We keep getting asked by university labs and technical schools for a two-armed robot on wheels that students can program without a safety cage. It should drive up to an ordinary table and use both hands on one thing: hold a carton with one and lift something out with the other, or pick up a pen. Figure on 10 a year, built to order. I'd like the parts to cost under 4,000 euros a robot. We have a general prototype shop with machine tools, printers and an electronics bench, plus the usual outside suppliers for sheet metal, machining, castings, mouldings, extrusions and finishing.

Tables run from 500 to 850 mm high, and the fingertips should get 250 mm in over the edge. Each arm carries 250 g. The base has to fit in 550 by 550 mm, arms not counted, and the whole thing stays under 1.2 m high and 30 kg so that two people can load it into a car. Indoors on flat floors, at least 0.35 m/s, and it must be able to shift sideways along a bench without turning. It runs on 12 V, for 4 hours at an average 80 W.

Labs bring their own mini PC, about 130 mm square, 50 mm high and up to 2 kg. Give it a place, 19.5 V at 4 A on a 5.5 x 2.5 plug, and USB. It needs two cameras at the top, on a standard 1/4-20 camera thread so people can swap the head. People will have their hands near it: one stop button takes the power off everything that moves, the arms stay up when the power goes, and an arm coming down on a hand shouldn't press with more than 25 N. Keep finger gaps to ISO 13854.

## Design

**What the table asks for**

The load is small but far out. I allow 0.4 kg for an upper arm with its motor, 0.5 kg for a forearm with gripper, and 0.25 kg held 428 mm from the shoulder. Stretched out, that is about 3 N m about the shoulder. A jointed arm with a horizontal shoulder axis must hold those 3 N m all day, and the quarter-scale hobby servo that fits the cost target gives 0.8 N m rated and 2 N m at stall. So I turn every arm axis upright. Gravity then loads bearings, and the servos only accelerate the arm. The price is a separate lift for height.

One hand holds while the other lifts, so a shared lift won't do. Each arm gets its own, both on one column. With 7 mm for the screw's bearing block, 93 mm of carriage and 500 mm of stroke, the column is 600 mm long. The arms' undersides then travel from 447 to 947 mm above the floor.

**Links and fingers**

The upper arm is 120 mm, the forearm 250 mm and the paddle 98 mm, 468 mm in all. The shoulders sit 110 mm out from the lead screws, swung 15 degrees forward. Straight ahead, the fingertips pass the front cover by 288 mm. With the upper arms ahead and the elbows turned in 30 degrees, both grips reach the centre line about 208 mm beyond the cover, one hand above the other.

Each upper arm is 50.8 mm square 6063 tube with 3 mm walls, driven from below by the shoulder servo's horn. A flanged ball bearing in the fork's top plate carries the other end of the axis. The pair stands about 57 mm apart, so 3 N m becomes some 52 N on each; on the horn alone the servo's output would take the whole moment. The elbow repeats this upside down. The web of its bracket stands 55.4 mm from the axis, which leaves a finger's 25 mm in front of the tube's nose; at 45 mm it would leave 15. The forearm is a tapered channel of 2 mm sheet.

Two standard servos per hand each swing one paddle. At the tip pads, 90 mm out, the rated 0.3 N m gives 3.3 N. With rubber at a friction of 0.7, two faces hold 4.6 N against the payload's 2.5 N.

**A lift that lands softly**

A belt would drop the arm when the power goes. I use a Tr8 screw with 4 mm lead. The loaded arm and carriage weigh 1.85 kg, or 18 N, which is 0.0115 N m at the screw before friction; the stepper's detent and thread friction hold that. An 8 mm lead would double it.

The stepper gives 0.45 N m at 1.5 A. I set the driver to 0.25 A, so 0.075 N m, and at roughly 35 % screw efficiency about 41 N. That limit is deliberate. An arm that catches under a table edge while rising pulls the robot forward over its front wheels. It will weigh about 30 kg; to be safe I reckon with 26 kg, which tips at 255 N x 125 / 340 = 94 N at the tool. The 94 N assume that the weight sits midway between the axles; two stretched, loaded arms take 6 N m from that and leave (31.9 - 6) / 0.34 = 76 N. Both arms can catch at once. At 0.55 A each lift would give 90 N and have about 74 N left after lifting itself, 148 N for the two, and the robot would tip. At 0.25 A about 25 N is left at each tool, 50 N for the two, but raising a loaded arm already takes some 25 N at the screw, so lifting and tipping both need a test.

Coming down, the fork only rests on the nut's flange. If a hand is underneath, the arm stays on it with its own 18 N while the nut runs on for 25 mm. Then washers on the nut's two pins catch the fork, so the arm can never fall further than that. At the bottom of the stroke the shoulder servo stops 25 mm above the deck, the finger gap of ISO 13854.

The carriage runs on four acetal V wheels in the slots of a 20 x 40 rail, two of them on eccentrics to take out play. Between the two rails stands a 1 x 4 inch profile, deep side fore and aft, where the arms load it.

**Wheels and weight**

Sideways travel rules out two driven wheels and a castor. Steered drives need two motors a wheel. Four 100 mm mecanum wheels need one each. At 80 rpm they give 0.42 m/s. Accelerating 30 kg at 0.5 m/s² with 15 N of rolling drag takes 30 N, or 0.38 N m a wheel on average, against 1.5 N m rated. Worm gears hold the wheels when stopped. Each axle takes wheels of one hand, so the robot goes sideways by turning the front pair against the rear pair. That costs turning leverage: 205 mm a wheel, where like wheels on the diagonals would have 330 mm. Driving straight, it also puts 330 / 410 of the thrust on one side, or 0.6 N m a wheel.

Lithium would save mass, but four 12 V 9 Ah lead-acid batteries are cheap, and their 10.6 kg belongs at the bottom. Lying on their sides they are 65 mm thick, which keeps the chassis top at 100 mm. They sit on a sheet drawer that slides out to the rear after the column's plug is pulled and four screws are taken out, so nobody lifts the tower to change a battery.

**Making ten**

A 4,000 euro mould spread over ten robots adds 400 euros to each, a tenth of the target. So nothing has a tool of its own. Chassis, drawer, forearms and power box are laser-cut and folded 5052. Posts, column and arms are sawn 6063. Covers, forks and grippers are printed in PA12, with melted-in inserts for the machine screws. Hubs are turned. The deck is 10 mm acetal; since it creeps, metal sleeves carry the bracket screws' preload and a plate spreads the foot bolts'. What creep leaves of the foot bolts' and post screws' preload has to be tested. The mini PC goes on an acrylic shelf under the deck.

**Power and leads**

The stop button, on top of the power box behind the column, works a 70 A relay behind a 50 A main fuse. With four wheel motors stalled at 7.5 A and about 19 A for everything else, the switched rail carries 49 A. The relay drops the controllers too, so releasing the button moves nothing. One loom on each side hangs in a loop long enough for the full stroke and ends in two sockets in the fork. The elbow's and the gripper's leads run on through the arm tube. The gripper slides off a dovetail after one screw and one plug.

**Putting it together**

Motors and drivers go into the open tray first, then the front cover and wheels. The column is bolted to the deck on the bench, and the bay floor, with posts, shelf and deck on it, closes the tray. After the rear housings, the carriages roll down the rails from above, before the motor plate shuts the top. Then come the head and the arms. Each fork's top plate stays loose until its journal has drawn it onto the servo's axis. The wired drawer goes in last.

**Check against the brief**

- Tables 500 to 850 mm: met, about 450 to 945 mm, or 472 to 922 mm with the limit switches asked for below.
- 250 mm over the edge: met, 288 mm straight ahead and about 260 mm on the centre line. With the cover hard against the table and the arm straight, the forearm's root touches first and the pads stop about 6 mm up. Standing 38 mm back they get down to 3 mm, with 250 mm of reach left straight ahead. With the elbows turned in 30 degrees, a corner of each elbow bracket reaches 58.4 x cos 30 + 25.4 x sin 30 = 63 mm past the elbow, where the table's edge is at 59 mm, and the pads stop about 12 mm up. Standing 5 mm back clears the corner and brings them to about 6 mm again, with the fingertips some 237 mm in. From there an arm turned in 15 degrees at the shoulder, where its range ends, and 6 more at the elbow still reaches some 255 mm on the centre line.
- 250 g an arm: met for grip. For lift met on paper, 41 N against some 25 N, to be tested. I estimate 1 to 2.5 mm of sag at the tool, to be tested.
- Both hands on one thing: met for reach, 208 mm beyond the cover; how wide a carton one hand can hold has to be tested. A pen: met on paper when standing 38 mm back, as pads 3 mm up reach below the middle of any pen over 6 mm thick.
- Base 550 x 550 mm: met, 462 wide and 412 long.
- Height 1.2 m: met, about 1,090 mm with the head tilted as set.
- 30 kg: to be weighed, with no margin. The modelled parts add up to about 28.9 kg, and some 1 kg of wiring makes that about 30 kg. If it is over, lithium batteries of the same size must replace the lead-acid ones, and the tipping sums must be done again.
- 0.35 m/s and sideways travel: met on paper, to be tested on low batteries: 0.42 m/s unloaded, and about 0.42 x (1 - 0.3 / 3.5) = 0.38 m/s with 15 N of drag, which puts up to 0.3 N m on a wheel against 3.5 N m at stall.
- 4 hours at 80 W on 12 V: met on paper, to be tested. The label says 432 Wh / 80 W = 5.4 h, and lead-acid gives about 85 % of that at this rate, or 4.6 h. 7 Ah batteries of the same size would save some 2 kg but last only 3.6 h. There is no low-voltage cut-off; the arm boards measure the rail, refuse new moves below 10.5 V and report it, and the lab's program must then stop the rest.
- Mini PC, 19.5 V, USB and camera thread: met for room, 206 mm between the posts and over 100 mm high, and for the 5.5 x 2.5 plug, USB hub, two cameras and 1/4-20 stud. The converter's heat at its full 4 A has to be tested, and the 3 mm shelf's sag under 2 kg worked out.
- One stop: met for cutting the power, missed for reach. The button is reached from behind, and it cuts the mini PC's supply too. A second button in the same loop must be within reach of someone caught in front; a place for it clear of the arms, and a way for its lead past the carriages, have to be worked out.
- Arms stay up without power: to be tested on worn screws.
- 25 N coming down: met for the first 25 mm after contact, at 18 N. Missed beyond that, where a lift driven on can reach 41 + 18 = 59 N, and some 54 N already unloads the front wheels. The arm boards must take the table's height from the program and refuse to send an arm more than 25 mm past it, which isn't shown yet. For a hand, a contact on each fork must stop the stepper once the nut leaves it; its place beside the nut and a way for its lead have to be worked out, as the fork's two sockets have no pin free. This contact, the second stop button, and the lifts' limit switches and elbow stops asked for below are not in the model yet, and all of them hold up its release.
- ISO 13854 gap: met under the shoulder servo and in front of the upper arm's nose, missed elsewhere. At the foot of each screw the carriage plate closes on the bearing block with 18 N on a finger, but the nut beside it can press with 59 N. At the top the carriage plate closes on the motor plate with some 25 N, and each elbow folds to a gap of about 10 mm. Turned fully back, each upper arm closes to 33 - 25.4 = 7.6 mm from the fork's cheek. The cheek must be cut back or shielded; how, with the sockets in it, has to be worked out before release. Limit switches must stop each lift 25 mm short at both ends, leaving 472 to 922 mm; how to mount them so that a carriage can overrun them unharmed has to be worked out. Each elbow needs a fixed stop, itself out of reach of fingers, that keeps 25 mm open when it folds, which means about 99 degrees from straight. Its place has to be worked out, and so does a new way to park the arms, which now fold to 118 degrees.
- No safety cage: not shown. Besides the open points above, the blow of an arm swung at up to 300 degrees a second has to be worked out, and its speed capped to suit.
- 4,000 euros: not costed; the parts must be priced before release. Hobby servos, stock profile, lead-acid batteries and the absence of tooling serve it.

Two more weak spots. An arm blocked while rising puts about 280 N on a guide wheel and 230 N on the shoulder bearing and horn, its own weight included, which needs a test. And wheels and lifts run without encoders, so position on the floor must come from the cameras.

design.py (build123d, millimetres) builds the pieces and their assembly, and ends with product, the parts list, where each made piece names the folder of its shop programs. Its other words: bodies: what moves as one, the first standing still; joins: how the copies of a body hold; joints: a tree, each at 0 in the pose drawn; stops: copies that meet at the end of a range; couples: gears, screws, belts and cables; rolls: how it runs on the floor; cables: drawn only; order: each copy with the way it comes from, and how far; show: about six seconds of the product at work; along: threaded on before the wire is fixed; bends: pressed aside as the other moves; carries: the load of its use; yearly: how many are made in a year; spec: the ratings, loads, sizes and flows of such a product; drives: what moves each axis; tools: tool points with their payload. Part 1 of 5:

FILE: design.py
"""Two SCARA arms on screw lifts, over a four-wheel mecanum base. Right is +x, the front is -y."""
from functools import cache
from math import cos, hypot, radians, sin, tan

from build123d import *


X, Y, Z = Vector(1, 0, 0), Vector(0, 1, 0), Vector(0, 0, 1)
SIDES = (1, -1)  # right, left
CUT = Mode.SUBTRACT

# Stock and fasteners
SHEET, PLATE, WALL = 2, 3, 3  # thin sheet, thick sheet, printed wall; bends have one thickness as their inner radius
CLEAR = {3: 3.4, 4: 4.5, 5: 5.5, 6: 6.6}
CORE = {3: 2.5, 4: 3.3, 5: 4.2, 6: 5.2}  # 5.2 is the bore of stock 1 inch profile, 4.2 that of the 20 series
PITCH = {3: 0.5, 4: 0.7, 5: 0.8, 6: 1}
SINK = {3: 6.72, 4: 8.96, 5: 11.2, 6: 13.44}  # ISO 10642 heads
CLINCH_HOLE = {3: 4.2, 4: 5.4, 5: 6.4}
SLIP = {3: 3.1, 4: 4.1, 5: 5.1}  # bores of spacers
POST_THREAD, END_THREAD = 14, 18  # M6 in the ends of posts and beam, M5 in those of the rails
PILOT = 2.3  # for ST2.9 screws in PA12
PRESS, PRINT_PRESS = 0.01, 0.1  # interference in aluminium, in PA12
PLAY = 0.4  # each side, round what goes into a printed piece
WASHER = {3: (7, 3.2, 0.5), 4: (9, 4.3, 0.8), 5: (10, 5.3, 1), 6: (12, 6.4, 1.6)}  # ISO 7089
PANEL_T = 2  # Micro-Fit and Mini-Fit panel ears latch on this thickness
TRIPOD, TRIPOD_PITCH, TRIPOD_CLEAR = 6.35, 1.27, 6.6  # 1/4-20 UNC

# Wheels
WHEEL_R, WHEEL_W, WHEEL_X, WHEEL_Y = 50, 46, 205, 125
ROLLERS, ROLLER_R, ROLLER_END_R, ROLLER_L, ROLLER_PIN = 9, 8.5, 5.4, 48, 3
WHEEL_PCD, WHEEL_BORE = 47.5, 22
WHEEL_TURN = (3, 14, 30, 30)
HUB_D, HUB_T, HUB_NECK, HUB_STEP, HUB_STEP_L, HUB_L, HUB_SET_Z, HUB_EDGE = 58, 6, 21, 26, 3, 27, -19, 0.5
HUB_PILOT, HUB_PILOT_L = WHEEL_BORE - 0.06, 3
AXLE_D, AXLE_FLAT = 8, 3
HUB_PIN_D, HUB_PIN_Z = 3, -13  # spring pin through hub and shaft
MOTOR_HOLES = [(a, b) for a in (12, -30) for b in (-14, 14)]

# Chassis
TRAY_X, TRAY_Y, TRAY_Z, FLOOR_Z, TRAY_LIP = 152, 156.5, 20, 100, 18
TRAY_H, SIDE_LIP_L, FRONT_LIP_L = FLOOR_Z - PLATE - TRAY_Z, 268, 16
FRONT_LIP_HOLES = [(x, 10.5 - TRAY_Y) for x in (-119, 0, 119)]
SIDE_LIP_HOLES = [(s * 141.5, y) for s in SIDES for y in (-50, 110)]
VENT_PITCH, VENTS, FLOOR_VENT_X, FLOOR_VENT = 20, 8, 104, (34, 8)
FLOOR_STUD = (-40, 89)  # a fixing point for accessories
BATTERY_L, BATTERY_H, BATTERY_T = 151, 94, 65  # 12 V 9 Ah, lying on its side; foam takes up 1 more or less in each size
DRAWER_X, DRAWER_Y, DRAWER_Z = 114, (1.5 + SHEET - TRAY_Y, TRAY_Y + SHEET), TRAY_Z + SHEET  # the batteries slide out to the rear on it
DRAWER_LIP, DRAWER_WING = (100, 24), (148, (10, 74.5))  # half width and height of its front wall; half width and heights of its rear wall
DRAWER_WINDOW, DRAWER_PLAY = (64, 110), 0.5  # under each battery; each side, in the tray's mouth
DRAWER_SCREWS = [(s * 131, z) for s in SIDES for z in (40, 62)]
DOCKS, DOCK_WINDOW, DOCK_ROOM, DOCK_Y = [(s * 131, 80) for s in SIDES], (10.8, 23.4), (15, 27), 17  # 8-pin Mini-Fit BMI: panel cut-out, room round it, the plug's flange
BATTERY_Y, BATTERY_Z = sum(DRAWER_Y) / 2, DRAWER_Z + SHEET + BATTERY_T / 2
BATTERY_GAP, BATTERY_PAD, TAB_Z = DRAWER_Y[1] - DRAWER_Y[0] - 2 * (SHEET + BATTERY_L), 8, 22  # the tab at +z is plus
STRAP_Y, STRAP_W, STRAP_HOLE_X, STRAP_SLOT = 70, 20, 107, 6
STRAP_ROOM, STRAP_PAD, STRAP_PAD_L = 2, 3, 56  # room round the batteries, and the foam in it
DRIVER, DRIVER_Z, STANDOFF_L = (51, 65), 58.5, 6  # a dual MOSFET bridge of the 65 x 51 shield size, upright between the motors
DRIVER_HOLES = [(a * 22, b * 27) for a in SIDES for b in SIDES]
COVER_SCREW_X, COVER_SCREW_Z = 107, 86
WIRE_X, WIRE_Z, WIRE_D = 125, 78, 21  # ways through the front wall
FLOOR_WAY = (-124, 142)  # for the leads to the shelf, behind the rear left post
GROMMET_D, GROMMET_BORE = 23, 18
FRONT_X, FRONT_L, FRONT_H, FRONT_R = 154, 60, 46, 22
FRONT_BOSSES = [(s * x, y) for s in SIDES for x, y in ((141, -13), (13, -51))]
NOTCH_W, NOTCH_L, USB_Y, USB_HOLES = 62, 22, -12.5, (-20, 20)
HUB_TOP, USB_PORTS, USB_A = FRONT_H - SHEET - 3, (-21, -7, 7, 21), (4.6, 12, 9)
USB_GRIP = 0.02
HUB_FRONT_Z, HUB_JACK_Z, ANGLED_PLUG = 26, 31, (15, 24)  # the base controller's port, the 12 V jack; depth and tail of a right-angle plug
UNO_AT, UNO_HOLES = (-96, -30), [(19, -24.1), (20.3, 24.1), (-31.8, -8.9), (-31.8, 19.1)]  # Arduino Uno R3 pattern
UNO_USB = (40, -11, 7)  # mouth of its USB B socket, which faces the free middle of the cover
BOOST_AT, BOOST_HOLES = (76, -30), [(a, b) for a in (-29, 29) for b in (-15, 15)]
REAR_L, REAR_H, PORT_Y, REAR_SCREW_X = 35, FLOOR_Z - DRAWER_Z, 18.5, 28
REAR_LID, REAR_RIM, REAR_TAB, KEY_HOLE = 4, (2, 4), (12, 7), 8.4  # the lid is the rear bumper; its rim and tabs; ways for the drawer's screws
REAR_MOUNTS, REAR_WAYS, REAR_WAY = [(s * 103, z) for s in SIDES for z in (35, 70)], [(s * 103, 52) for s in SIDES], (15, 12)  # screws; bushes for the batteries' leads
REAR_WALL, PLINTH, BLOCK_BASE = SHEET + WALL, 4, 7  # the face that the electrics stand on, their plinths, their own bases
TERMINAL_AT, TERMINAL_X = (-50, 40), 39
FUSES_AT, FUSE_WAYS, FUSE_PITCH, FUSES_HOLE, FUSE_ROW = (46, 45), 8, 9.5, 43, 12
MIDI_AT, MIDI_HOLE, MIDI_STUD = (-55, 76), 30, 15  # the main fuse
RELAY_AT, RELAY, RELAY_TAB = (72, 83.5), 26, (20, 3)
SOCKET_D = 16  # GX16 panel hole
TOWER_X, TOWER_D, TOWER_NUT, TOWER_RISE = 129, 21, 25, 14  # SP21 panel hole and nut, on a turret that leaves its wires room

# Posts, shelf and deck
BAR, POST_AT, POST_L, POST_R = 25.4, 116, 250, 19  # 1 inch T-slot profile
ANGLE_W, ANGLE_T = 25, 3
SLOT_LIP, SLOT_DEPTH = 2.2, 8.2
BRACKET_AT = POST_AT - BAR  # where an angle bracket's free hole lies
SHELF_Z, SHELF_T = 232, 3
DECK, DECK_T, DECK_R = 258, 10, 14
DECK_Z = FLOOR_Z + POST_L + DECK_T
DECK_SLOT_AT, DECK_SLOT, DECK_RECESS = 108, (27, 9), (13, 5)
DECK_SLEEVE, DECK_SLEEVE_HOLE = (8, 5.3), 8.1  # metal sleeves take the bracket screws' preload past the acetal
GRIP_X, USB_D = (-10, 10, 50), 4.5  # the rear slots that the USB leads pass
FOOT_R, FOOT_FLAT, FOOT_T, FOOT_BOLT = 84, 79, 5, 39
FOOT_HOLE, FOOT_RELIEF = (0, -62), 9  # under each lead screw's end
BACKING, BACKING_HOLE = 104, 56  # the plate under the deck

# Column and lifts
COLUMN_Z, COLUMN_L = DECK_Z + FOOT_T, 600
TOP_Z = COLUMN_Z + COLUMN_L
BEAM_Y = 2 * BAR  # half the depth of the 1 x 4 inch beam
BEAM_BORES = [(k - 1.5) * BAR for k in range(4)]
RAIL, LIFT_Y, SCREW_X = 20, -9, 49.3  # 20 x 40 V-slot rail
RAIL_X = BAR / 2 + RAIL / 2
RAIL_BORES = [(s * RAIL_X, LIFT_Y + k * RAIL / 2) for s in SIDES for k in (-1, 1)]
BLOCK_X, BLOCK_Y, BLOCK_T, BLOCK_HOLES = (-16.3, 13.7), 16, 7, [(-11, -11), (9, 11)]
SEAT_D, SEAT_W, SEAT_RELIEF, SEAT_EDGE = 16, 5, 13, 0.3  # 625 bearing
MOTOR_PLATE_X, MOTOR_PLATE_Y, MOTOR_PLATE_T = 78, (-33, 21), 6
NEMA, NEMA_L, NEMA_HOLES, NEMA_PILOT = 42.3, 47, 31, 22  # NEMA 17
COUPLING_D, COUPLING_L, COUPLING_Z = 19, 25, TOP_Z - 29
SCREW_D, SCREW_LEAD, SCREW_L = 8, 4, 575  # Tr8 x 4: without power the stepper's detent holds the loaded arm
JOURNAL_D, JOURNAL_L, CLIP = 5, 7, (3.2, 7, 0.6)  # k5 in the 625; DIN 6799 groove, outside, thickness
NUT_PCD, NUT_FLANGE, NUT_D, NUT_FLOAT = 16, 3.5, 10.2, 0.75  # the fork rests on the flange, and the nut finds its own place under it
NUT_PIN, NUT_PIN_ANGLE, NUT_PIN_THREAD = (4.5, 35), 45, 10  # two pins keep the nut from turning
NUT_DROP = 25  # washers on the pins stop the nut once it has sunk a finger's room (ISO 13854) below the fork
STROKE = 500
ARM_Z = (832, 844)  # underside of each upper arm; the heights below count from it
V_WHEEL_Y, V_WHEEL_Z, V_TYRE_W, V_CORE_D = 30.45, (-63, -13), 10.2, 8.5
V_WHEEL_W = 2 * SEAT_W + 1  # across the stock wheel's two 625 bearings and the shim between them
ECCENTRIC_D, ECCENTRIC_L, SHIM_T = 7.2, 6.35, 0.5  # the stock 1/4 inch eccentric spacer, and its shim
AXLE_HOLES = [([(0, s * V_WHEEL_Y, z) for z in V_WHEEL_Z], d) for s, d in ((-1, SLIP[5]), (1, ECCENTRIC_D))]
SPACER_D, SPACER_L = 9, ECCENTRIC_L + SHIM_T
CARRIAGE_X, CARRIAGE_Y = RAIL_X + V_WHEEL_W / 2 + SPACER_L - SCREW_X, 42
CARRIAGE_Z = (-75, 0)  # its bottom edge stops the shoulder servo 25 over the deck (ISO 13854); its top edge presses the home switch's lever in by 6
CARRIAGE_NOTCH = (6, 10)  # half width and height: the nut's flange floats in it
CARRIAGE_EAR = COLUMN_L - BLOCK_T - STROKE + CARRIAGE_Z[0]  # meets the motor plate at the top of the stroke
SWITCH_Z, SWITCH_Y, SWITCH_HOLES, HOLDER_L = TOP_Z - 9, 23, 9.5, 20.6
CLIP_Z = (622, 860)
SPARE_NUT_Z = (375, 393, 411)  # for accessories, parked in the front slot

# Shoulder forks, about the lead screw
FORK_L, FORK_YAW, FORK_W, FORK_Z = 110, 15, 44, (-32, -22)
ROOT_X, ROOT_Y, ROOT_Z, ROOT_HEEL = CARRIAGE_X + PLATE, 21, (-66, -18), 20
ROOT_HOLES = [(y, z) for y in (-15, 15) for z in (-58, -26)]
WEB_X, WEB_Y, CAP_Z = (30.5, 42.5), (-31, 11), (52.5, 65)
PILLAR_X, PILLAR_Y = -60, 38  # about the shoulder axis: the pillar between the prongs, which takes the arm's moment in torsion
CAP_HOLES, CAP_GRIP = [(37.5, -23), (37.5, 22), (49.5, 14)], 8
CAP_FLOAT = 0.5  # each way, so that the journal can draw the loose cap onto the servo's axis
PRONG_TIP, CAP_TIP = (30, 4), (37, 12)  # beyond the shoulder axis, corner radius
FORK_RIB = 12
CHEEK_X, CHEEK_T = -33, 6  # the wall behind the arm, flush with the pillar's back: its end stays 14 clear of the circle that the tube's tail sweeps
CHEEK_NOTCH = (-52, (-16, -10))  # way for the shoulder servo's lead: how far in, and its heights
FORK_SOCKETS = [(-50, 12), (-50, 32)]  # along the fork, height
TIE_LUG, TIE_SLOT = (6, 30, 14), (2, 5)  # for the loom
LEAD_WINDOW, LEAD_REBATE = (7.8, 13.4), (12, 19)  # panel cut-out of a 6-pin Micro-Fit housing, and the room for its ears behind the panel
BIG_X, BIG_W, BIG_Z = (-50, 16), 30, (-40, 14)  # quarter-scale servo, about its output and the underside of its tabs
BIG_HOLES = [(x, y) for x in (-54.5, 20.5) for y in (-9, 9)]
BIG_TAB, BIG_HORN_Z, HORN_SQUARE = 3.5, 22, 21
BIG_NOTCH, HORN_PILOT = (6, 8), (8, 2.5)  # way for the servo's lead as it goes in; the spigot that centres a link on the horn
HORN_HOLES = [(a * HORN_SQUARE / 2, b * HORN_SQUARE / 2) for a in SIDES for b in SIDES]
PIVOT_D, PIVOT_BORE, PIVOT_W, PIVOT_FLANGE, PIVOT_GAP = 16, 8, 5, (18, 1.1), 5  # F688 flanged bearing
PIVOT_RING, PIVOT_BALLS = 10.6, (14, 2)  # its inner ring, and its row of balls
PIVOT_SEAT = PIVOT_GAP + PLATE  # from the tube to the face that the flange stops on
PIVOT_Z, PIVOT_FLOAT, PIVOT_HEAD = PIVOT_SEAT + PIVOT_FLANGE[1] - PIVOT_W, 0.6, (10, 1.5)
PIVOT_JOURNAL, PIVOT_L = PIVOT_BORE - 0.04, PIVOT_Z + PIVOT_W + PIVOT_FLOAT

# Arms
TUBE, TUBE_WALL, TUBE_R, UPPER_L, TUBE_TAIL, TUBE_NOSE = 50.8, 3, 2, 120, 20, 27
SIDE_X, SIDE_BORE, SIDE_PCD, ANCHOR_T, ANCHOR_EYE = 4, 10, 29, 7, 14
FORE_L, ELBOW_WEB, ELBOW_TAIL = 250, TUBE_NOSE + PLAY + WALL + 25, 21  # a finger's room (ISO 13854) between the elbow guard and the bracket
ELBOW_Z = (-PIVOT_GAP - PLATE, TUBE + BIG_HORN_Z + PLATE)
HAND_Z = sum(ELBOW_Z) / 2
FORE_X, FORE_END_H, FORE_SLOPE, FORE_TAB = (ELBOW_WEB + PLATE, 186), 50, 5, 10
FORE_WINDOW = (49, 78, 22)  # middle along the slope, length, width
FORE_HOLE_Y, FORE_HOLE_Z = 15, (22, 12)  # at the elbow, at the hand
LEAD_WAY, LEAD_GROMMET = 15, (12, 18)  # the hole; bore and lip of its grommet
LEAD_D, LEAD_SQUEEZE, GUARD_FLARE = 5, 0.5, 12  # the gripper's lead, clamped under the elbow guard and led out through its trumpet
GUARD_ARC, GUARD_FOOT, GUARD_MOUTH = 72, (8, 20, 7.2), (18, 11)  # half angle; start, half width and height; start and height
GUARD_HOLES, GUARD_GRIP = [(13, s * 10) for s in SIDES], 5  # its screws are driven through the servo's window
SHOULDER_POSE, ELBOW_POSE = (49, 26), (-118, -116.5)  # from the fork's line; from straight
SHOULDER_RANGE, ELBOW_RANGE = (-90, 90), (-120, 60)

# Grippers, about the middle between the paddle pivots
FINGER_Y, HAND_W, HAND_H, HAND_BAR, HAND_FRONT = 14.5, 56, 52, 16, 19
MOUNT_X, MOUNT_BACK, DOVETAIL = (FORE_X[1] - FORE_L, -52), 6, (14, 20, 4)  # the dovetail
DOVETAIL_LEAD, LOCK_X, LOCK_T = 1.5, -60.5, 4
WRIST_X, WRIST_Z, WRIST_SHELF = -78, 2, (26, 17, 6)  # the socket looks down from a shelf of the gripper plate, inside the forearm
WRIST_WAY, WRIST_KEYHOLE = (17, -22.5), (4.6, 3.4)  # the servos' leads clip into the plate's lower edge
SMALL_X, SMALL_W, SMALL_Z = (-30.3, 10), 20, (-27, 10)  # standard servo
SMALL_HOLES = [(x, y) for x in (-34.2, 13.8) for y in (-5, 5)]
SMALL_TAB, SMALL_HORN_Z, SMALL_HORN_HOLES = 2.5, 19, [(-7, 0), (7, 0)]
SMALL_NOTCH = (5, 4.6)  # way for the servo's lead as it goes in
PADDLE_L, PADDLE_T, PADDLE_HOOK, PADDLE_BOSS, PADDLE_FORK = 98, 4, 12, 12, 31
PADDLE_GAP = HAND_BAR / 2 + SMALL_HORN_Z
PADDLE_SLOT_AT, PADDLE_SLOT, PADDLE_PITCH = 58, (38, 12), 19
PADDLE_R = ((PADDLE_L - PADDLE_SLOT_AT) ** 2 + PADDLE_HOOK**2) / (2 * PADDLE_HOOK)  # of the hook's middle line
FACING_T, FACING_FROM, FACING_H, FACING_ANGLE = 1, 33, 53, 18.5  # white rubber on the blade
TIP_X, TIP_Y = FINGER_Y - FACING_T - 0.1, (82.5, PADDLE_L - 0.5)  # the land under each tip pad: shut, the pads meet parallel
TIP_H = 2 * (PADDLE_GAP + PADDLE_T - 1)  # the pads reach to 3 over a table that the pivot screws touch
BUSH_D, BUSH_L, IDLER_Z = 6, 4.6, (-26.5, -19.5)
PADDLE_POSE, PADDLE_RANGE = (10, 2, 28, 17), 90  # closed from flat

# Chest, head and rear housings
CHEST_Y, CHEST_X, CHEST_Z, CHEST_BROW = (-76, -46), 87, (768, 957), 945
CHEST_EAR, CHEST_STUDS = (96, 964), (783, 927)
CHEST_VENT_X, CHEST_VENT_Z, CHEST_VENTS, CHEST_VENT, CHEST_VENT_TILT = 61, 855, 10, (18.5, 6), 17
CHEST_VENT_PITCH = 12.3
NECK_Y, BALL_Z, BALL_R, STEM_L, HEAD_TILT = -BEAM_Y - BAR / 2, 1004, 9, 22, 12
HEAD_X, HEAD_H, HEAD_FRONT, HEAD_BOW, HEAD_SEAM, HEAD_REAR = 77, 59, -32, 12, 12, (67, 38)
HEAD_BOW_R = (HEAD_X**2 + HEAD_BOW**2) / (2 * HEAD_BOW)
WINDOW_X, WINDOW_Z, VISOR_Z, VISOR_T = 66, (15, 52.5), (12, 55.5), 2
HEAD_SCREWS = [(s * 50, 7) for s in SIDES]
CAMERA_WAY = (20, 11)  # passes a moulded USB plug
CAMERA_X, CAMERA_Z, CAMERA, CAMERA_L, CAMERA_HOLE = 39, 34, 41, 40, 14
BOX_X, BOX_Z, BOX_H, BOX_DEPTH, BOX_LIP = 63, 717, 160, 55, 16  # power box
BOX_MOUNTS, BUCK_V, BUCK_HOLE = (-69, 68), -26, 41
LID_HOLES = [(a * 52.5, b * 52) for a in SIDES for b in SIDES]
SOCKET_V, SOCKET_W, METER_V, METER_HOLE = -25, 20, 2, 20
STOP_W, STOP_HOLE = 33, 22.3  # on top, so that a push on it goes straight down between the wheels; IEC 60947-5-1 panel hole
SERVO_FUSES, SERVO_FUSE_D = [(s * 32, 36) for s in SIDES], 12
CASE_Z, CASE_PLATE, CASE_R, CASE_T = 476, (150, 154), 22, 6  # arm board housing
CASE, CASE_DEPTH, CASE_MOUNTS = (132, 154), 52, (-50, 50)
CASE_SCREWS = [(a * 59, b * 59) for a in SIDES for b in SIDES]
BOARD, BOARD_T, BOARD_X, BOARD_LEVELS = (84, 104), 1.6, 8, (6, 20)  # all plugs go in from the top and bottom edges, with 22 free beyond each
BOARD_HOLES = [(a * 38, b * 48) for a in SIDES for b in SIDES]
SERVO_HEADERS, SERVO_SUPPLY, BOARD_SUPPLY = (-27.5, -16, -4.5, 7), 17.5, 27.5  # across the board, at its bottom edge
STEPPER_HEADER, HOME_HEADER = -22, 25  # at its top edge
HEADER_PINS, SUPPLY_PINS = 10, 16  # from the edge to the pins of the small headers, and of the servo supply's
TRUNK_D, TRUNK_GRIP, TRUNK_GRIP_Z = 5, (9, 13), 20  # the boards' 12 V lead; waist and lips of its grip, and its height over the housing's rim


# ---------------------------------------------------------------- features

def at(point, z=Z, x=None):
    return Location(Plane(origin=Vector(point), z_dir=z, x_dir=x))


def block(x, y, z, mode=Mode.ADD):
    """A box between pairs of limits; one number stands for a pair about zero."""
    spans = [sorted(v) if isinstance(v, (tuple, list)) else (-v, v) for v in (x, y, z)]
    with Locations(tuple(lo for lo, _ in spans)):
        Box(*(hi - lo for lo, hi in spans), align=Align.MIN, mode=mode)


def boss(points, way, d, length, mode=Mode.ADD):
    with Locations(*[at(p, way) for p in points]):
        Cylinder(d / 2, length, align=(Align.CENTER, Align.CENTER, Align.MIN), mode=mode)


def bore(points, way, d, length):
    boss(points, way, d, length, CUT)


def lead_in(points, way, d, mouth):
    """A 90 degree cone at a hole's mouth."""
    with Locations(*[at(p, way) for p in points]):
        Cone(mouth / 2, d / 2, (mouth - d) / 2, align=(Align.CENTER, Align.CENTER, Align.MIN), mode=CUT)


def countersink(points, way, size, length):
    bore(points, way, CLEAR[size], length)
    lead_in(points, way, CLEAR[size], SINK[size])


def on(points, z):
    return [(x, y, z) for x, y in points]


def ring(count, pcd, start=0):
    return [(pcd / 2 * cos(a := radians(start + 360 * k / count)), pcd / 2 * sin(a)) for k in range(count)]


def row(count, pitch):
    return [(k - (count - 1) / 2) * pitch for k in range(count)]


def square(side):
    return [(a * side / 2, b * side / 2) for a in SIDES for b in SIDES]


def bent(plane, middle_line, t):
    """The section of a bent strip of thickness t."""
    with BuildSketch(plane) as section:
        with BuildLine():
            FilletPolyline(*middle_line, radius=1.5 * t)
        trace(line_width=t)
    return section.sketch


def outline(plane, points):
    with BuildSketch(plane) as section:
        with BuildLine():
            Polyline(*points, close=True)
        make_face()
    return section.sketch


def rounded(plane, x, y, r):
    with BuildSketch(plane) as section:
        with Locations((sum(x) / 2, sum(y) / 2)):
            RectangleRounded(x[1] - x[0], y[1] - y[0], r)
    return section.sketch


def turned(points):
    revolve(outline(Plane.XZ, points), Axis.Z)


def hexagon(across, z0, z1):
    with BuildSketch(Plane.XY.offset(z0)) as section:
        RegularPolygon(across / 2, 6, major_radius=False)
    extrude(section.sketch, z1 - z0)


def pan(half_x, half_y, height, lip, lips, mouth=0):
    """A sheet pan with four walls. lips turn in at the top: each is a wall's outward direction, and a middle and a length along it. mouth: half the width that the +y wall leaves open."""
    t, m = SHEET, SHEET / 2
    block(half_x - 2 * t, half_y - 2 * t, (0, t))
    for way, out, half in ((X, half_x, half_y), (-X, half_x, half_y), (Y, half_y, half_x), (-Y, half_y, half_x)):
        plane = Plane(origin=(0, 0, 0), x_dir=way, z_dir=way.cross(Z))
        stretches = [stretch for wall, *stretch in lips if wall == way]
        top, end = height - 2 * t if stretches else height, half - 2 * t
        for start, stop in ((-end, -mouth), (mouth, end)) if mouth and way == Y else ((-end, end),):
            extrude(bent(plane.offset(start), [(out - 3 * t, m), (out - m, m), (out - m, top)], t), stop - start, dir=plane.z_dir)
        for middle, length in stretches:
            extrude(bent(plane.offset(middle), [(out - m, top - t), (out - m, height - m), (out - lip, height - m)], t), length / 2, both=True)


def upright(points, y, base):
    """Points given across and above the floor, on a wall at y of a piece whose origin stands at the height base."""
    return [(x, y, z - base) for x, z in points]


def docks(size, y, depth, base, mode=CUT):
    """A box at each of the drawer's two connectors, from y rearward."""
    with Locations(*upright(DOCKS, y + depth / 2, base)):
        Box(size[1], depth, size[0], mode=mode)


def sleeve(outer, inner, length):
    with BuildPart() as part:
        boss([(0, 0, 0)], Z, outer, length)
        chamfer(part.edges().filter_by(GeomType.CIRCLE), 0.3)
        bore([(0, 0, 0)], Z, inner, length)
    return part.part


# ---------------------------------------------------------------- chassis

def side_wall(points):
    return [(-TRAY_X, y, z - TRAY_Z) for y, z in points]


@cache
def make_chassis_tray():
    """Its rear wall is two ears, with the battery drawer's mouth between them."""
    with BuildPart() as part:
        lips = [(s * X, 0, SIDE_LIP_L) for s in SIDES] + [(-Y, x, FRONT_LIP_L) for x, _ in FRONT_LIP_HOLES]
        pan(TRAY_X, TRAY_Y, TRAY_H, TRAY_LIP, lips, DRAWER_X + DRAWER_PLAY)
        bore(side_wall([(e * WHEEL_Y, WHEEL_R) for e in SIDES]), X, 15, 2 * TRAY_X)
        bore(side_wall([(e * (WHEEL_Y + a), WHEEL_R + b) for e in SIDES for a, b in MOTOR_HOLES]), X, CLEAR[4], 2 * TRAY_X)
        bore(side_wall([(a, DRIVER_Z + b) for a, b in DRIVER_HOLES]), X, CLINCH_HOLE[3], 2 * TRAY_X)
        bore(upright([(s * COVER_SCREW_X, COVER_SCREW_Z) for s in SIDES], -TRAY_Y, TRAY_Z), Y, CLEAR[4], SHEET)
        bore(upright([(s * WIRE_X, WIRE_Z) for s in SIDES], -TRAY_Y, TRAY_Z), Y, WIRE_D, SHEET)
        bore(upright(DRAWER_SCREWS, TRAY_Y, TRAY_Z), -Y, CLINCH_HOLE[4], SHEET)
        docks(DOCK_WINDOW, TRAY_Y - SHEET, SHEET, TRAY_Z)
        bore(on(FRONT_LIP_HOLES + SIDE_LIP_HOLES, TRAY_H), -Z, CLINCH_HOLE[3], SHEET)
    return part.part


STRAP_STUDS = [(a * STRAP_HOLE_X, BATTERY_Y + b * STRAP_Y) for b in SIDES for a in SIDES]


@cache
def make_battery_drawer():
    """Carries the batteries and the rear cover. With the tower plug pulled, four screws free it, and it slides out from under the standing robot; the batteries' fuses then lie open on its flanks."""
    t, m, (nose, tail), (wing, heights) = SHEET, SHEET / 2, DRAWER_Y, DRAWER_WING
    with BuildPart() as part:
        extrude(bent(Plane.YZ, [(nose + 2 * t, m), (tail - m, m), (tail - m, heights[1])], t), DRAWER_X, both=True)
        extrude(bent(Plane.YZ, [(nose + 3 * t, m), (nose + m, m), (nose + m, DRAWER_LIP[1])], t), DRAWER_LIP[0], both=True)
        extrude(rounded(Plane.XZ.offset(-tail), (-wing, wing), heights, 3), t)
        with BuildSketch(), Locations((0, BATTERY_Y)), GridLocations(BATTERY_H, BATTERY_L + BATTERY_GAP, 2, 2):
            RectangleRounded(*DRAWER_WINDOW, 10)
        extrude(amount=t, mode=CUT)
        bore(on(STRAP_STUDS, 0), Z, 4, t)
        bore(upright(DRAWER_SCREWS, tail, DRAWER_Z), -Y, CLEAR[4], t)
        bore(upright(REAR_MOUNTS, tail, DRAWER_Z), -Y, CLINCH_HOLE[4], t)
        bore(upright(REAR_WAYS, tail, DRAWER_Z), -Y, REAR_WAY[0] + PLAY, t)
        docks(DOCK_ROOM, TRAY_Y, t, DRAWER_Z)
    return part.part


POSTS = [(a * POST_AT, b * POST_AT) for b in (-1, 1) for a in SIDES]
BRACKET_HOLES = [p for x, y in POSTS for p in ((x / POST_AT * BRACKET_AT, y), (x, y / POST_AT * BRACKET_AT))]


@cache
def make_bay_floor():
    with BuildPart() as part:
        with BuildSketch():
            RectangleRounded(2 * TRAY_X, 2 * TRAY_Y, 2)
            with GridLocations(2 * FLOOR_VENT_X, VENT_PITCH, 2, VENTS):
                SlotOverall(*FLOOR_VENT, mode=CUT)
        extrude(amount=PLATE)
        bore(on(BRACKET_HOLES, 0), Z, CLINCH_HOLE[5], PLATE)
        bore(on([FLOOR_STUD], 0), Z, CLINCH_HOLE[4], PLATE)
        bore(on(FRONT_LIP_HOLES, 0), Z, CLEAR[3], PLATE)
        bore(on([FLOOR_WAY], 0), Z, WIRE_D, PLATE)
        countersink(on(SIDE_LIP_HOLES, PLATE), -Z, 3, PLATE)
    return part.part


@cache
def make_battery_strap():
    m = SHEET / 2
    leg, top = BATTERY_H + STRAP_ROOM + m, BATTERY_T + STRAP_ROOM + m
    with BuildPart() as part:
        line = [(-DRAWER_X, m), (-leg, m), (-leg, top), (leg, top), (leg, m), (DRAWER_X, m)]
        extrude(bent(Plane.XZ, line, SHEET), STRAP_W / 2, both=True)
        with BuildSketch(), GridLocations(2 * STRAP_HOLE_X, 0, 2, 1):
            SlotOverall(STRAP_SLOT, CLEAR[4])
        extrude(amount=SHEET, mode=CUT)
    return part.part


@cache
def make_strap_pad():
    """Self-adhesive foam inside the strap, squeezed by a third."""
    with BuildPart() as part:
        with BuildSketch():
            RectangleRounded(STRAP_PAD_L, STRAP_W, 2)
        extrude(amount=STRAP_PAD)
    return part.part


@cache
def make_battery_pad():
    """Self-adhesive foam, squeezed by a third between the front and the rear pair."""
    with BuildPart() as part:
        with BuildSketch():
            RectangleRounded(2 * BATTERY_H, BATTERY_T, 3)
        extrude(amount=BATTERY_PAD)
    return part.part


def end_plan(half, near, far, radius, z):
    """Plan of an end cover, with its two far corners round."""
    with BuildSketch(Plane.XY.offset(z)) as plan:
        with Locations((0, (near + far) / 2)):
            Rectangle(2 * half, abs(far - near))
        fillet([v for v in plan.vertices() if abs(v.Y - far) < 0.01], radius)
    return plan.sketch


@cache
def make_front_cover():
    """About the middle of its top rear edge."""
    screws = [(s * COVER_SCREW_X, 0, COVER_SCREW_Z - FLOOR_Z) for s in SIDES]
    with BuildPart() as part:
        extrude(end_plan(FRONT_X, 0, -FRONT_L, FRONT_R, 0), -FRONT_H)
        fillet([e for e in part.edges().group_by(Axis.Z)[-1] if e.center().Y < -1], 4)
        extrude(end_plan(FRONT_X - WALL, -WALL, WALL - FRONT_L, FRONT_R - WALL, -WALL), -FRONT_H, mode=CUT)
        for x, _, z in screws:
            block((x - 5, x + 5), (0, -11), (z - 5, -1))
        boss(on(FRONT_BOSSES, -1), -Z, 8, FRONT_H - SHEET - 1)
        for x, y in FRONT_BOSSES:
            block((x - 1, x + 1), (y, -1 if y > -FRONT_L / 2 else 1 - FRONT_L), (-2, SHEET - FRONT_H))
        bore(on(FRONT_BOSSES, SHEET - FRONT_H), Z, PILOT, 10)
        bore(screws, -Y, 5, 9)
        bore([(s * WIRE_X, 0, WIRE_Z - FLOOR_Z) for s in SIDES], -Y, GROMMET_D + 0.5, WALL)
        block(NOTCH_W / 2, (0, -NOTCH_L), (0, -8), CUT)
        block(FRONT_X - WALL, (0, -WALL), (-FRONT_H, SHEET - FRONT_H), CUT)
    return part.part


def front_standoffs():
    return [(cx + a, cy + b) for (cx, cy), holes in ((UNO_AT, UNO_HOLES[1:]), (BOOST_AT, BOOST_HOLES)) for a, b in holes]


@cache
def make_front_plate():
    gap = WALL + 0.4
    with BuildPart() as part:
        extrude(end_plan(FRONT_X - gap, WALL - gap, gap - FRONT_L, FRONT_R - gap, 0), SHEET)
        bore(on(FRONT_BOSSES + [(x, USB_Y) for x in USB_HOLES], 0), Z, CLEAR[3], SHEET)
        bore(on(front_standoffs(), 0), Z, CLINCH_HOLE[3], SHEET)
        with BuildSketch(), Locations(BOOST_AT), GridLocations(0, 9, 1, 4):  # vents under the converter
            SlotOverall(42, 4)
        extrude(amount=SHEET, mode=CUT)
    return part.part


REAR_BLOCKS = [(TERMINAL_AT, TERMINAL_X), (FUSES_AT, FUSES_HOLE), (MIDI_AT, MIDI_HOLE)]  # middle, half the distance between its screws


@cache
def make_rear_cover():
    """About the middle of its top front edge. It is the drawer's front, wired on the bench: every fuse and terminal faces the lid. Below its top."""
    wall = lambda points, y=SHEET: upright(points, y, FLOOR_Z)
    relay_screw, turret = [(RELAY_AT[0] + RELAY_TAB[0], RELAY_AT[1])], (REAR_L - SHEET) / 2
    with BuildPart() as part:
        block(TRAY_X, (SHEET, REAR_L), (0, -REAR_H))
        block(TRAY_X, (0, SHEET), (0, -WALL))
        block(TRAY_X - WALL, (REAR_WALL, REAR_L), (-WALL, WALL - REAR_H), CUT)
        extrude(rounded(Plane.XY, (TOWER_X - turret - 2, TOWER_X + turret + 2), (SHEET, REAR_L), 8), TOWER_RISE)
        with BuildSketch(Plane.XY.offset(-WALL)), Locations((TOWER_X, PORT_Y)):  # holds the socket's nut against turning
            RegularPolygon(TOWER_NUT / 2 + PLAY, 6, major_radius=False)
        extrude(amount=TOWER_RISE, mode=CUT)
        bore([(TOWER_X, PORT_Y, TOWER_RISE)], -Z, TOWER_D + 0.3, WALL)
        bore([(0, PORT_Y, 0)], -Z, SOCKET_D + 0.3, WALL)
        bore([(s * REAR_SCREW_X, PORT_Y, 0) for s in SIDES], -Z, CLEAR[3], WALL)
        for (x, z), half in REAR_BLOCKS:
            block((x - half - 4.5, x + half + 4.5), (SHEET, REAR_WALL + PLINTH), (z - FLOOR_Z - 4.5, z - FLOOR_Z + 4.5))
            bore(wall([(x + s * half, z) for s in SIDES]), Y, PILOT, WALL + PLINTH)
        boss(wall(relay_screw), Y, 9, WALL + RELAY - RELAY_TAB[1])
        bore(wall(relay_screw, REAR_WALL + RELAY - RELAY_TAB[1]), -Y, PILOT, 9)
        docks([size + 2 * PANEL_T for size in DOCK_ROOM], SHEET, DOCK_Y - SHEET, FLOOR_Z, Mode.ADD)
        docks(DOCK_ROOM, SHEET, DOCK_Y - SHEET - PANEL_T, FLOOR_Z)
        docks(DOCK_WINDOW, SHEET, DOCK_Y - SHEET, FLOOR_Z)
        boss(wall(DRAWER_SCREWS), Y, KEY_HOLE + 4, REAR_L - SHEET)
        bore(wall(DRAWER_SCREWS), Y, KEY_HOLE, REAR_L)
        boss(wall(REAR_WAYS), -Y, REAR_WAY[0], SHEET + 2)
        bore(wall(REAR_WAYS, REAR_WALL), -Y, REAR_WAY[1], REAR_WALL + 2)
        lead_in(wall(REAR_WAYS, REAR_WALL), -Y, REAR_WAY[1], REAR_WAY[1] + 2)
        bore(wall(REAR_MOUNTS), Y, CLEAR[4], WALL)
    return part.part


@cache
def make_rear_lid():
    """In the rear cover's frame. It bears on the cover's walls, 6 clear of the fuses, and carries no wire."""
    (rim_t, rim_l), (tab_w, tab_t), inset = REAR_RIM, REAR_TAB, WALL + PLAY
    screws = [(s * REAR_SCREW_X, PORT_Y, -WALL) for s in SIDES]
    with BuildPart() as part:
        block(TRAY_X, (REAR_L, REAR_L + REAR_LID), (0, -REAR_H))
        fillet(part.edges().group_by(Axis.Y)[-1], 3)
        block(TRAY_X - inset, (REAR_L - rim_l, REAR_L), (-inset, inset - REAR_H))
        chamfer(part.edges().group_by(Axis.Y)[0], 0.8)
        block(TRAY_X - inset - rim_t, (REAR_L - rim_l, REAR_L), (0, inset + rim_t - REAR_H), CUT)
        for x, y, z in screws:
            block((x - tab_w / 2, x + tab_w / 2), (y - tab_w / 2, REAR_L), (z, z - tab_t))
        chamfer(part.edges().filter_by(Axis.X).group_by(Axis.Y)[0], 0.8)
        bore(screws, -Z, 4, tab_t)
        bore(upright(DRAWER_SCREWS, REAR_L, FLOOR_Z), Y, KEY_HOLE, REAR_LID)
    return part.part


@cache
def make_wheel_hub():
    """About the face that the wheel lies on. The bore takes the motor's 8 mm shaft, the pilot the wheel's 22 mm bore; the pin takes torque and side thrust."""
    r, pilot, c, step = AXLE_D / 2, HUB_PILOT / 2, HUB_EDGE, -HUB_T - HUB_STEP_L
    with BuildPart() as part:
        turned([(r + c, -HUB_L), (HUB_NECK / 2 - c, -HUB_L), (HUB_NECK / 2, c - HUB_L), (HUB_NECK / 2, step), (HUB_STEP / 2, step),
                (HUB_STEP / 2, -HUB_T), (HUB_D / 2, -HUB_T), (HUB_D / 2, 0), (pilot, 0), (pilot, HUB_PILOT_L - c), (pilot - c, HUB_PILOT_L),
                (r, HUB_PILOT_L), (r, c - HUB_L)])
        bore(on(ring(3, WHEEL_PCD, 60), 0), -Z, 5, HUB_T)
        bore([(0, 0, HUB_SET_Z)], X, 5, HUB_NECK)
        bore([(0, -HUB_NECK / 2, HUB_PIN_Z)], Y, HUB_PIN_D, HUB_NECK)
    return part.part


# ---------------------------------------------------------------- posts, deck and column

T_SLOT = [(0, 3.25), (SLOT_LIP, 3.25), (SLOT_LIP, 7), (3.7, 7), (SLOT_DEPTH, 2.5)]  # 1 inch series: depth, half width
V_SLOT = [(0, 4.6), (1.5, 3.1), (1.8, 3.1), (1.8, 5.5), (3.4, 5.5), (6.1, 2.8)]  # 20 series V-slot


def slots(shape, mouths):
    """Slots in a profile's sketch; each mouth is x, y and the angle that it opens toward."""
    half = [(1, shape[0][1]), *[(-depth, w) for depth, w in shape]]
    with Locations(*[Location((x, y), angle) for x, y, angle in mouths]):
        Polygon(*half, *[(u, -v) for u, v in reversed(half)], align=None, mode=CUT)


@cache
def post_section():
    h = BAR / 2
    with BuildSketch() as section:
        RectangleRounded(BAR, BAR, 1.5)
        with Locations((h - POST_R, h - POST_R)):
            Rectangle(POST_R, POST_R, align=Align.MIN, mode=CUT)
        with BuildLine():
            Polyline((h, h - POST_R), (h - POST_R, h - POST_R), (h - POST_R, h))
            RadiusArc((h - POST_R, h), (h, h - POST_R), POST_R)
        make_face()
        slots(T_SLOT, [(-h, 0, 180), (0, -h, 270)])
        Circle(CORE[6] / 2, mode=CUT)
    return section.sketch


@cache
def make_post():
    """Quarter-round, with its two slots toward -x and -y."""
    with BuildPart() as part:
        extrude(post_section(), POST_L)
        bore([(0, 0, POST_L)], -Z, 6, POST_THREAD)
    return part.part


def sawn_angle(hole):
    with BuildPart() as part:
        extrude(outline(Plane.XZ, [(0, 0), (BAR, 0), (BAR, ANGLE_T), (ANGLE_T, ANGLE_T), (ANGLE_T, BAR), (0, BAR)]), ANGLE_W / 2, both=True)
        bore([(BAR / 2, 0, 0)], Z, hole, ANGLE_T)
        bore([(0, 0, BAR / 2)], X, CLEAR[5], ANGLE_T)
    return part.part


@cache
def make_angle_bracket():
    return sawn_angle(CLEAR[5])


@cache
def make_neck_bracket():
    return sawn_angle(TRIPOD_CLEAR)


@cache
def make_shelf():
    with BuildPart() as part:
        with BuildSketch():
            Rectangle(2 * POST_AT + BAR, 2 * POST_AT + BAR)
            with Locations(*[(x * 1.05, y * 1.05) for x, y in POSTS]):
                RectangleRounded(BAR + POST_AT / 10 + 1.5, BAR + POST_AT / 10 + 1.5, 1.5, mode=CUT)
        extrude(amount=SHELF_T)
        bore(on(BRACKET_HOLES[::2], 0), Z, CLEAR[5], SHELF_T)
    return part.part


@cache
def make_deck():
    with BuildPart() as part:
        with BuildSketch():
            RectangleRounded(DECK, DECK, DECK_R)
            with PolarLocations(DECK_SLOT_AT, 4), GridLocations(0, VENT_PITCH, 1, VENTS):
                SlotOverall(*DECK_SLOT, mode=CUT)
        extrude(amount=DECK_T)
        bore(on(square(2 * FOOT_BOLT), 0), Z, CLEAR[5], DECK_T)
        bore(on(BRACKET_HOLES, 0), Z, DECK_SLEEVE_HOLE, DECK_T)
        bore(on(POSTS, 0), Z, CLEAR[6], DECK_T)
        bore(on(POSTS, DECK_T), -Z, *DECK_RECESS)
    return part.part


BEAM_FOOT_HOLES = [(0, y) for y in BEAM_BORES]
BEAM_TOP_HOLES = BEAM_FOOT_HOLES[1:3]
BLOCK_FOOT_HOLES = [(s * (SCREW_X + a), LIFT_Y + s * b) for s in SIDES for a, b in BLOCK_HOLES]
STEPPER_HOLES = [(s * SCREW_X + a, LIFT_Y + b) for s in SIDES for a, b in square(NEMA_HOLES)]


@cache
def make_column_foot():
    with BuildPart() as part:
        with BuildSketch():
            Circle(FOOT_R)
            Rectangle(2 * FOOT_FLAT, 2 * FOOT_FLAT, mode=Mode.INTERSECT)
        extrude(amount=FOOT_T)
        bore(on(square(2 * FOOT_BOLT), 0), Z, CLEAR[5], FOOT_T)
        bore(on([FOOT_HOLE], 0), Z, CLEAR[5], FOOT_T)
        bore([(s * SCREW_X, LIFT_Y, 0) for s in SIDES], Z, FOOT_RELIEF, FOOT_T)
        countersink(on(RAIL_BORES, 0), Z, 5, FOOT_T)
        countersink(on(BEAM_FOOT_HOLES, 0), Z, 6, FOOT_T)
        countersink(on(BLOCK_FOOT_HOLES, 0), Z, 3, FOOT_T)
    return part.part


@cache
def make_backing_plate():
    """Under the deck. It spreads each foot bolt's 2 kN over some 200 mm2 of acetal, which is 10 MPa."""
    with BuildPart() as part:
        with BuildSketch():
            RectangleRounded(BACKING, BACKING, BACKING / 2 - FOOT_BOLT)
            Circle(BACKING_HOLE / 2, mode=CUT)
        extrude(amount=PLATE)
        bore(on(square(2 * FOOT_BOLT), 0), Z, CLEAR[5], PLATE)
    return part.part


def web_void(half_cell, rim, waist):
    """The hollow between two cells of a profile."""
    top = half_cell - rim
    return [(top, 3), (top - 1.5, 3), (waist, 3 + top - 1.5 - waist), (-waist, 3 + top - 1.5 - waist), (1.5 - top, 3), (-top, 3)]


@cache
def beam_section():
    h, void = BAR / 2, web_void(BAR / 2, SLOT_LIP, 4)
    with BuildSketch() as section:
        RectangleRounded(BAR, 2 * BEAM_Y, 1.5)
        slots(T_SLOT, [(s * h, y, 90 - s * 90) for s in SIDES for y in BEAM_BORES] + [(0, s * BEAM_Y, s * 90) for s in SIDES])
        with GridLocations(0, BAR, 1, 4):
            Circle(CORE[6] / 2, mode=CUT)
        with GridLocations(0, BAR, 1, 3):
            Polygon(*void, *[(-x, -y) for x, y in void], align=None, mode=CUT)
    return section.sketch


@cache
def make_column_beam():
    with BuildPart() as part:
        extrude(beam_section(), COLUMN_L)
        bore(on(BEAM_FOOT_HOLES, 0), Z, 6, END_THREAD)
        bore(on(BEAM_TOP_HOLES, COLUMN_L), -Z, 6, END_THREAD)
    return part.part


@cache
def rail_section():
    h, void = RAIL / 2, web_void(RAIL / 2, 1.8, 3.4)
    with BuildSketch() as section:
        RectangleRounded(RAIL, 2 * RAIL, 1.5)
        slots(V_SLOT, [(s * h, k * h, 90 - s * 90) for s in SIDES for k in SIDES] + [(0, s * RAIL, s * 90) for s in SIDES])
        with GridLocations(0, RAIL, 1, 2):
            Circle(CORE[5] / 2, mode=CUT)
        Polygon(*void, *[(-x, -y) for x, y in void], align=None, mode=CUT)
    return section.sketch

@cache
def make_lift_rail():
    with BuildPart() as part:
        extrude(rail_section(), COLUMN_L)
        bore([(0, s * RAIL / 2, 0) for s in SIDES], Z, 5, END_THREAD)
        bore([(0, s * RAIL / 2, COLUMN_L) for s in SIDES], -Z, 5, END_THREAD)
    return part.part


@cache
def make_bearing_block():
    with BuildPart() as part:
        extrude(rounded(Plane.XY, BLOCK_X, (-BLOCK_Y, BLOCK_Y), 2), BLOCK_T)
        bore([(0, 0, BLOCK_T)], -Z, SEAT_D - PRESS, SEAT_W)
        lead_in([(0, 0, BLOCK_T)], -Z, SEAT_D - PRESS, SEAT_D + 2 * SEAT_EDGE)
        bore([(0, 0, 0)], Z, SEAT_RELIEF, BLOCK_T)
        bore(on(BLOCK_HOLES, 0), Z, 3, BLOCK_T)
    return part.part


@cache
def make_motor_plate():
    with BuildPart() as part:
        extrude(rounded(Plane.XY, (-MOTOR_PLATE_X, MOTOR_PLATE_X), MOTOR_PLATE_Y, 4), MOTOR_PLATE_T)
        bore([(s * SCREW_X, LIFT_Y, 0) for s in SIDES], Z, NEMA_PILOT + 0.4, MOTOR_PLATE_T)
        bore(on(RAIL_BORES, 0), Z, CLEAR[5], MOTOR_PLATE_T)
        bore(on(BEAM_TOP_HOLES, 0), Z, CLEAR[6], MOTOR_PLATE_T)
        countersink(on(STEPPER_HOLES, 0), Z, 3, MOTOR_PLATE_T)
    return part.part


@cache
def make_switch_holder():
    """About the beam's face and the slot that it is screwed to."""
    switch_y = SWITCH_Y - BEAM_BORES[3]
    with BuildPart() as part:
        extrude(rounded(Plane.YZ, (switch_y - 10, 9), (-8, 8), 2), HOLDER_L)
        bore([(0, 0, 0)], X, CLEAR[5], HOLDER_L)
        bore([(ANGLE_T, 0, 0)], X, 10.2, HOLDER_L)
        bore([(HOLDER_L, switch_y + s * SWITCH_HOLES / 2, 0) for s in SIDES], -X, 1.7, 8)
    return part.part


@cache
def make_cable_clip():
    """Lies on the beam's back and keeps the leads that run down its sides out of the carriages' way."""
    half = [(0, 0), (22, 0), (22, -11), (17.5, -11), (17.5, -13), (25, -13), (25, ANGLE_T), (0, ANGLE_T)]
    with BuildPart() as part:
        extrude(outline(Plane.XZ, half), 6, both=True)
        mirror(about=Plane.YZ)
        bore([(0, 0, 0)], Z, CLEAR[5], ANGLE_T)
    return part.part


# ---------------------------------------------------------------- carriages and arms

@cache
def make_carriage_plate():
    """In the lift's frame, with its inner face at x = 0."""
    half, high = CARRIAGE_NOTCH
    with BuildPart() as part:
        extrude(rounded(Plane.YZ, (-CARRIAGE_Y, CARRIAGE_Y), CARRIAGE_Z, 6), PLATE)
        extrude(rounded(Plane.YZ, (-8, 8), (-8, CARRIAGE_EAR), 2), PLATE)
        extrude(rounded(Plane.YZ, (-half, half), (CARRIAGE_Z[0] - high, CARRIAGE_Z[0] + high), 2), PLATE, mode=CUT)
        for points, d in AXLE_HOLES:
            bore(points, X, d, PLATE)
        countersink([(0, y, z) for y, z in ROOT_HOLES], X, 4, PLATE)
    return part.part


@cache
def make_wheel_spacer():
    return sleeve(SPACER_D, SLIP[5], SPACER_L)


def fork_frame(side=1):
    """At the shoulder axis, with x along the fork."""
    return Rot(0, 0, 90 - side * (90 + FORK_YAW)) * Pos(FORK_L, 0, 0)


def in_fork(points, z):
    return [(fork_frame() * Pos(x, y, z)).position for x, y in points]


def fork_plan(z, corners, radius=None):
    """A plan about the shoulder axis, cut off along the back of the web; radius rounds its two corners at the tip."""
    with BuildSketch(Plane.XY.offset(z)) as plan:
        with Locations(fork_frame()):
            Polygon((-FORK_L, -FORK_W / 2), *corners, (-FORK_L, PILLAR_Y), align=None)
        if radius:
            fillet(plan.vertices().sort_by(Axis.X)[-2:], radius)
        with Locations((WEB_X[0], 0)):
            Rectangle(2 * FORK_L, 2 * FORK_L, align=(Align.MIN, Align.CENTER), mode=Mode.INTERSECT)
    return plan.sketch


def fork_plate(z, tip, radius):
    """A prong; its rear edge runs out to the pillar's full depth."""
    return fork_plan(z, [(tip, -FORK_W / 2), (tip, FORK_W / 2), (CHEEK_X, PILLAR_Y)], radius)


def pillar_plan(z):
    return fork_plan(z, [(PILLAR_X, -FORK_W / 2), (PILLAR_X, PILLAR_Y)])


NUT_PINS = ring(2, NUT_PCD, NUT_PIN_ANGLE)
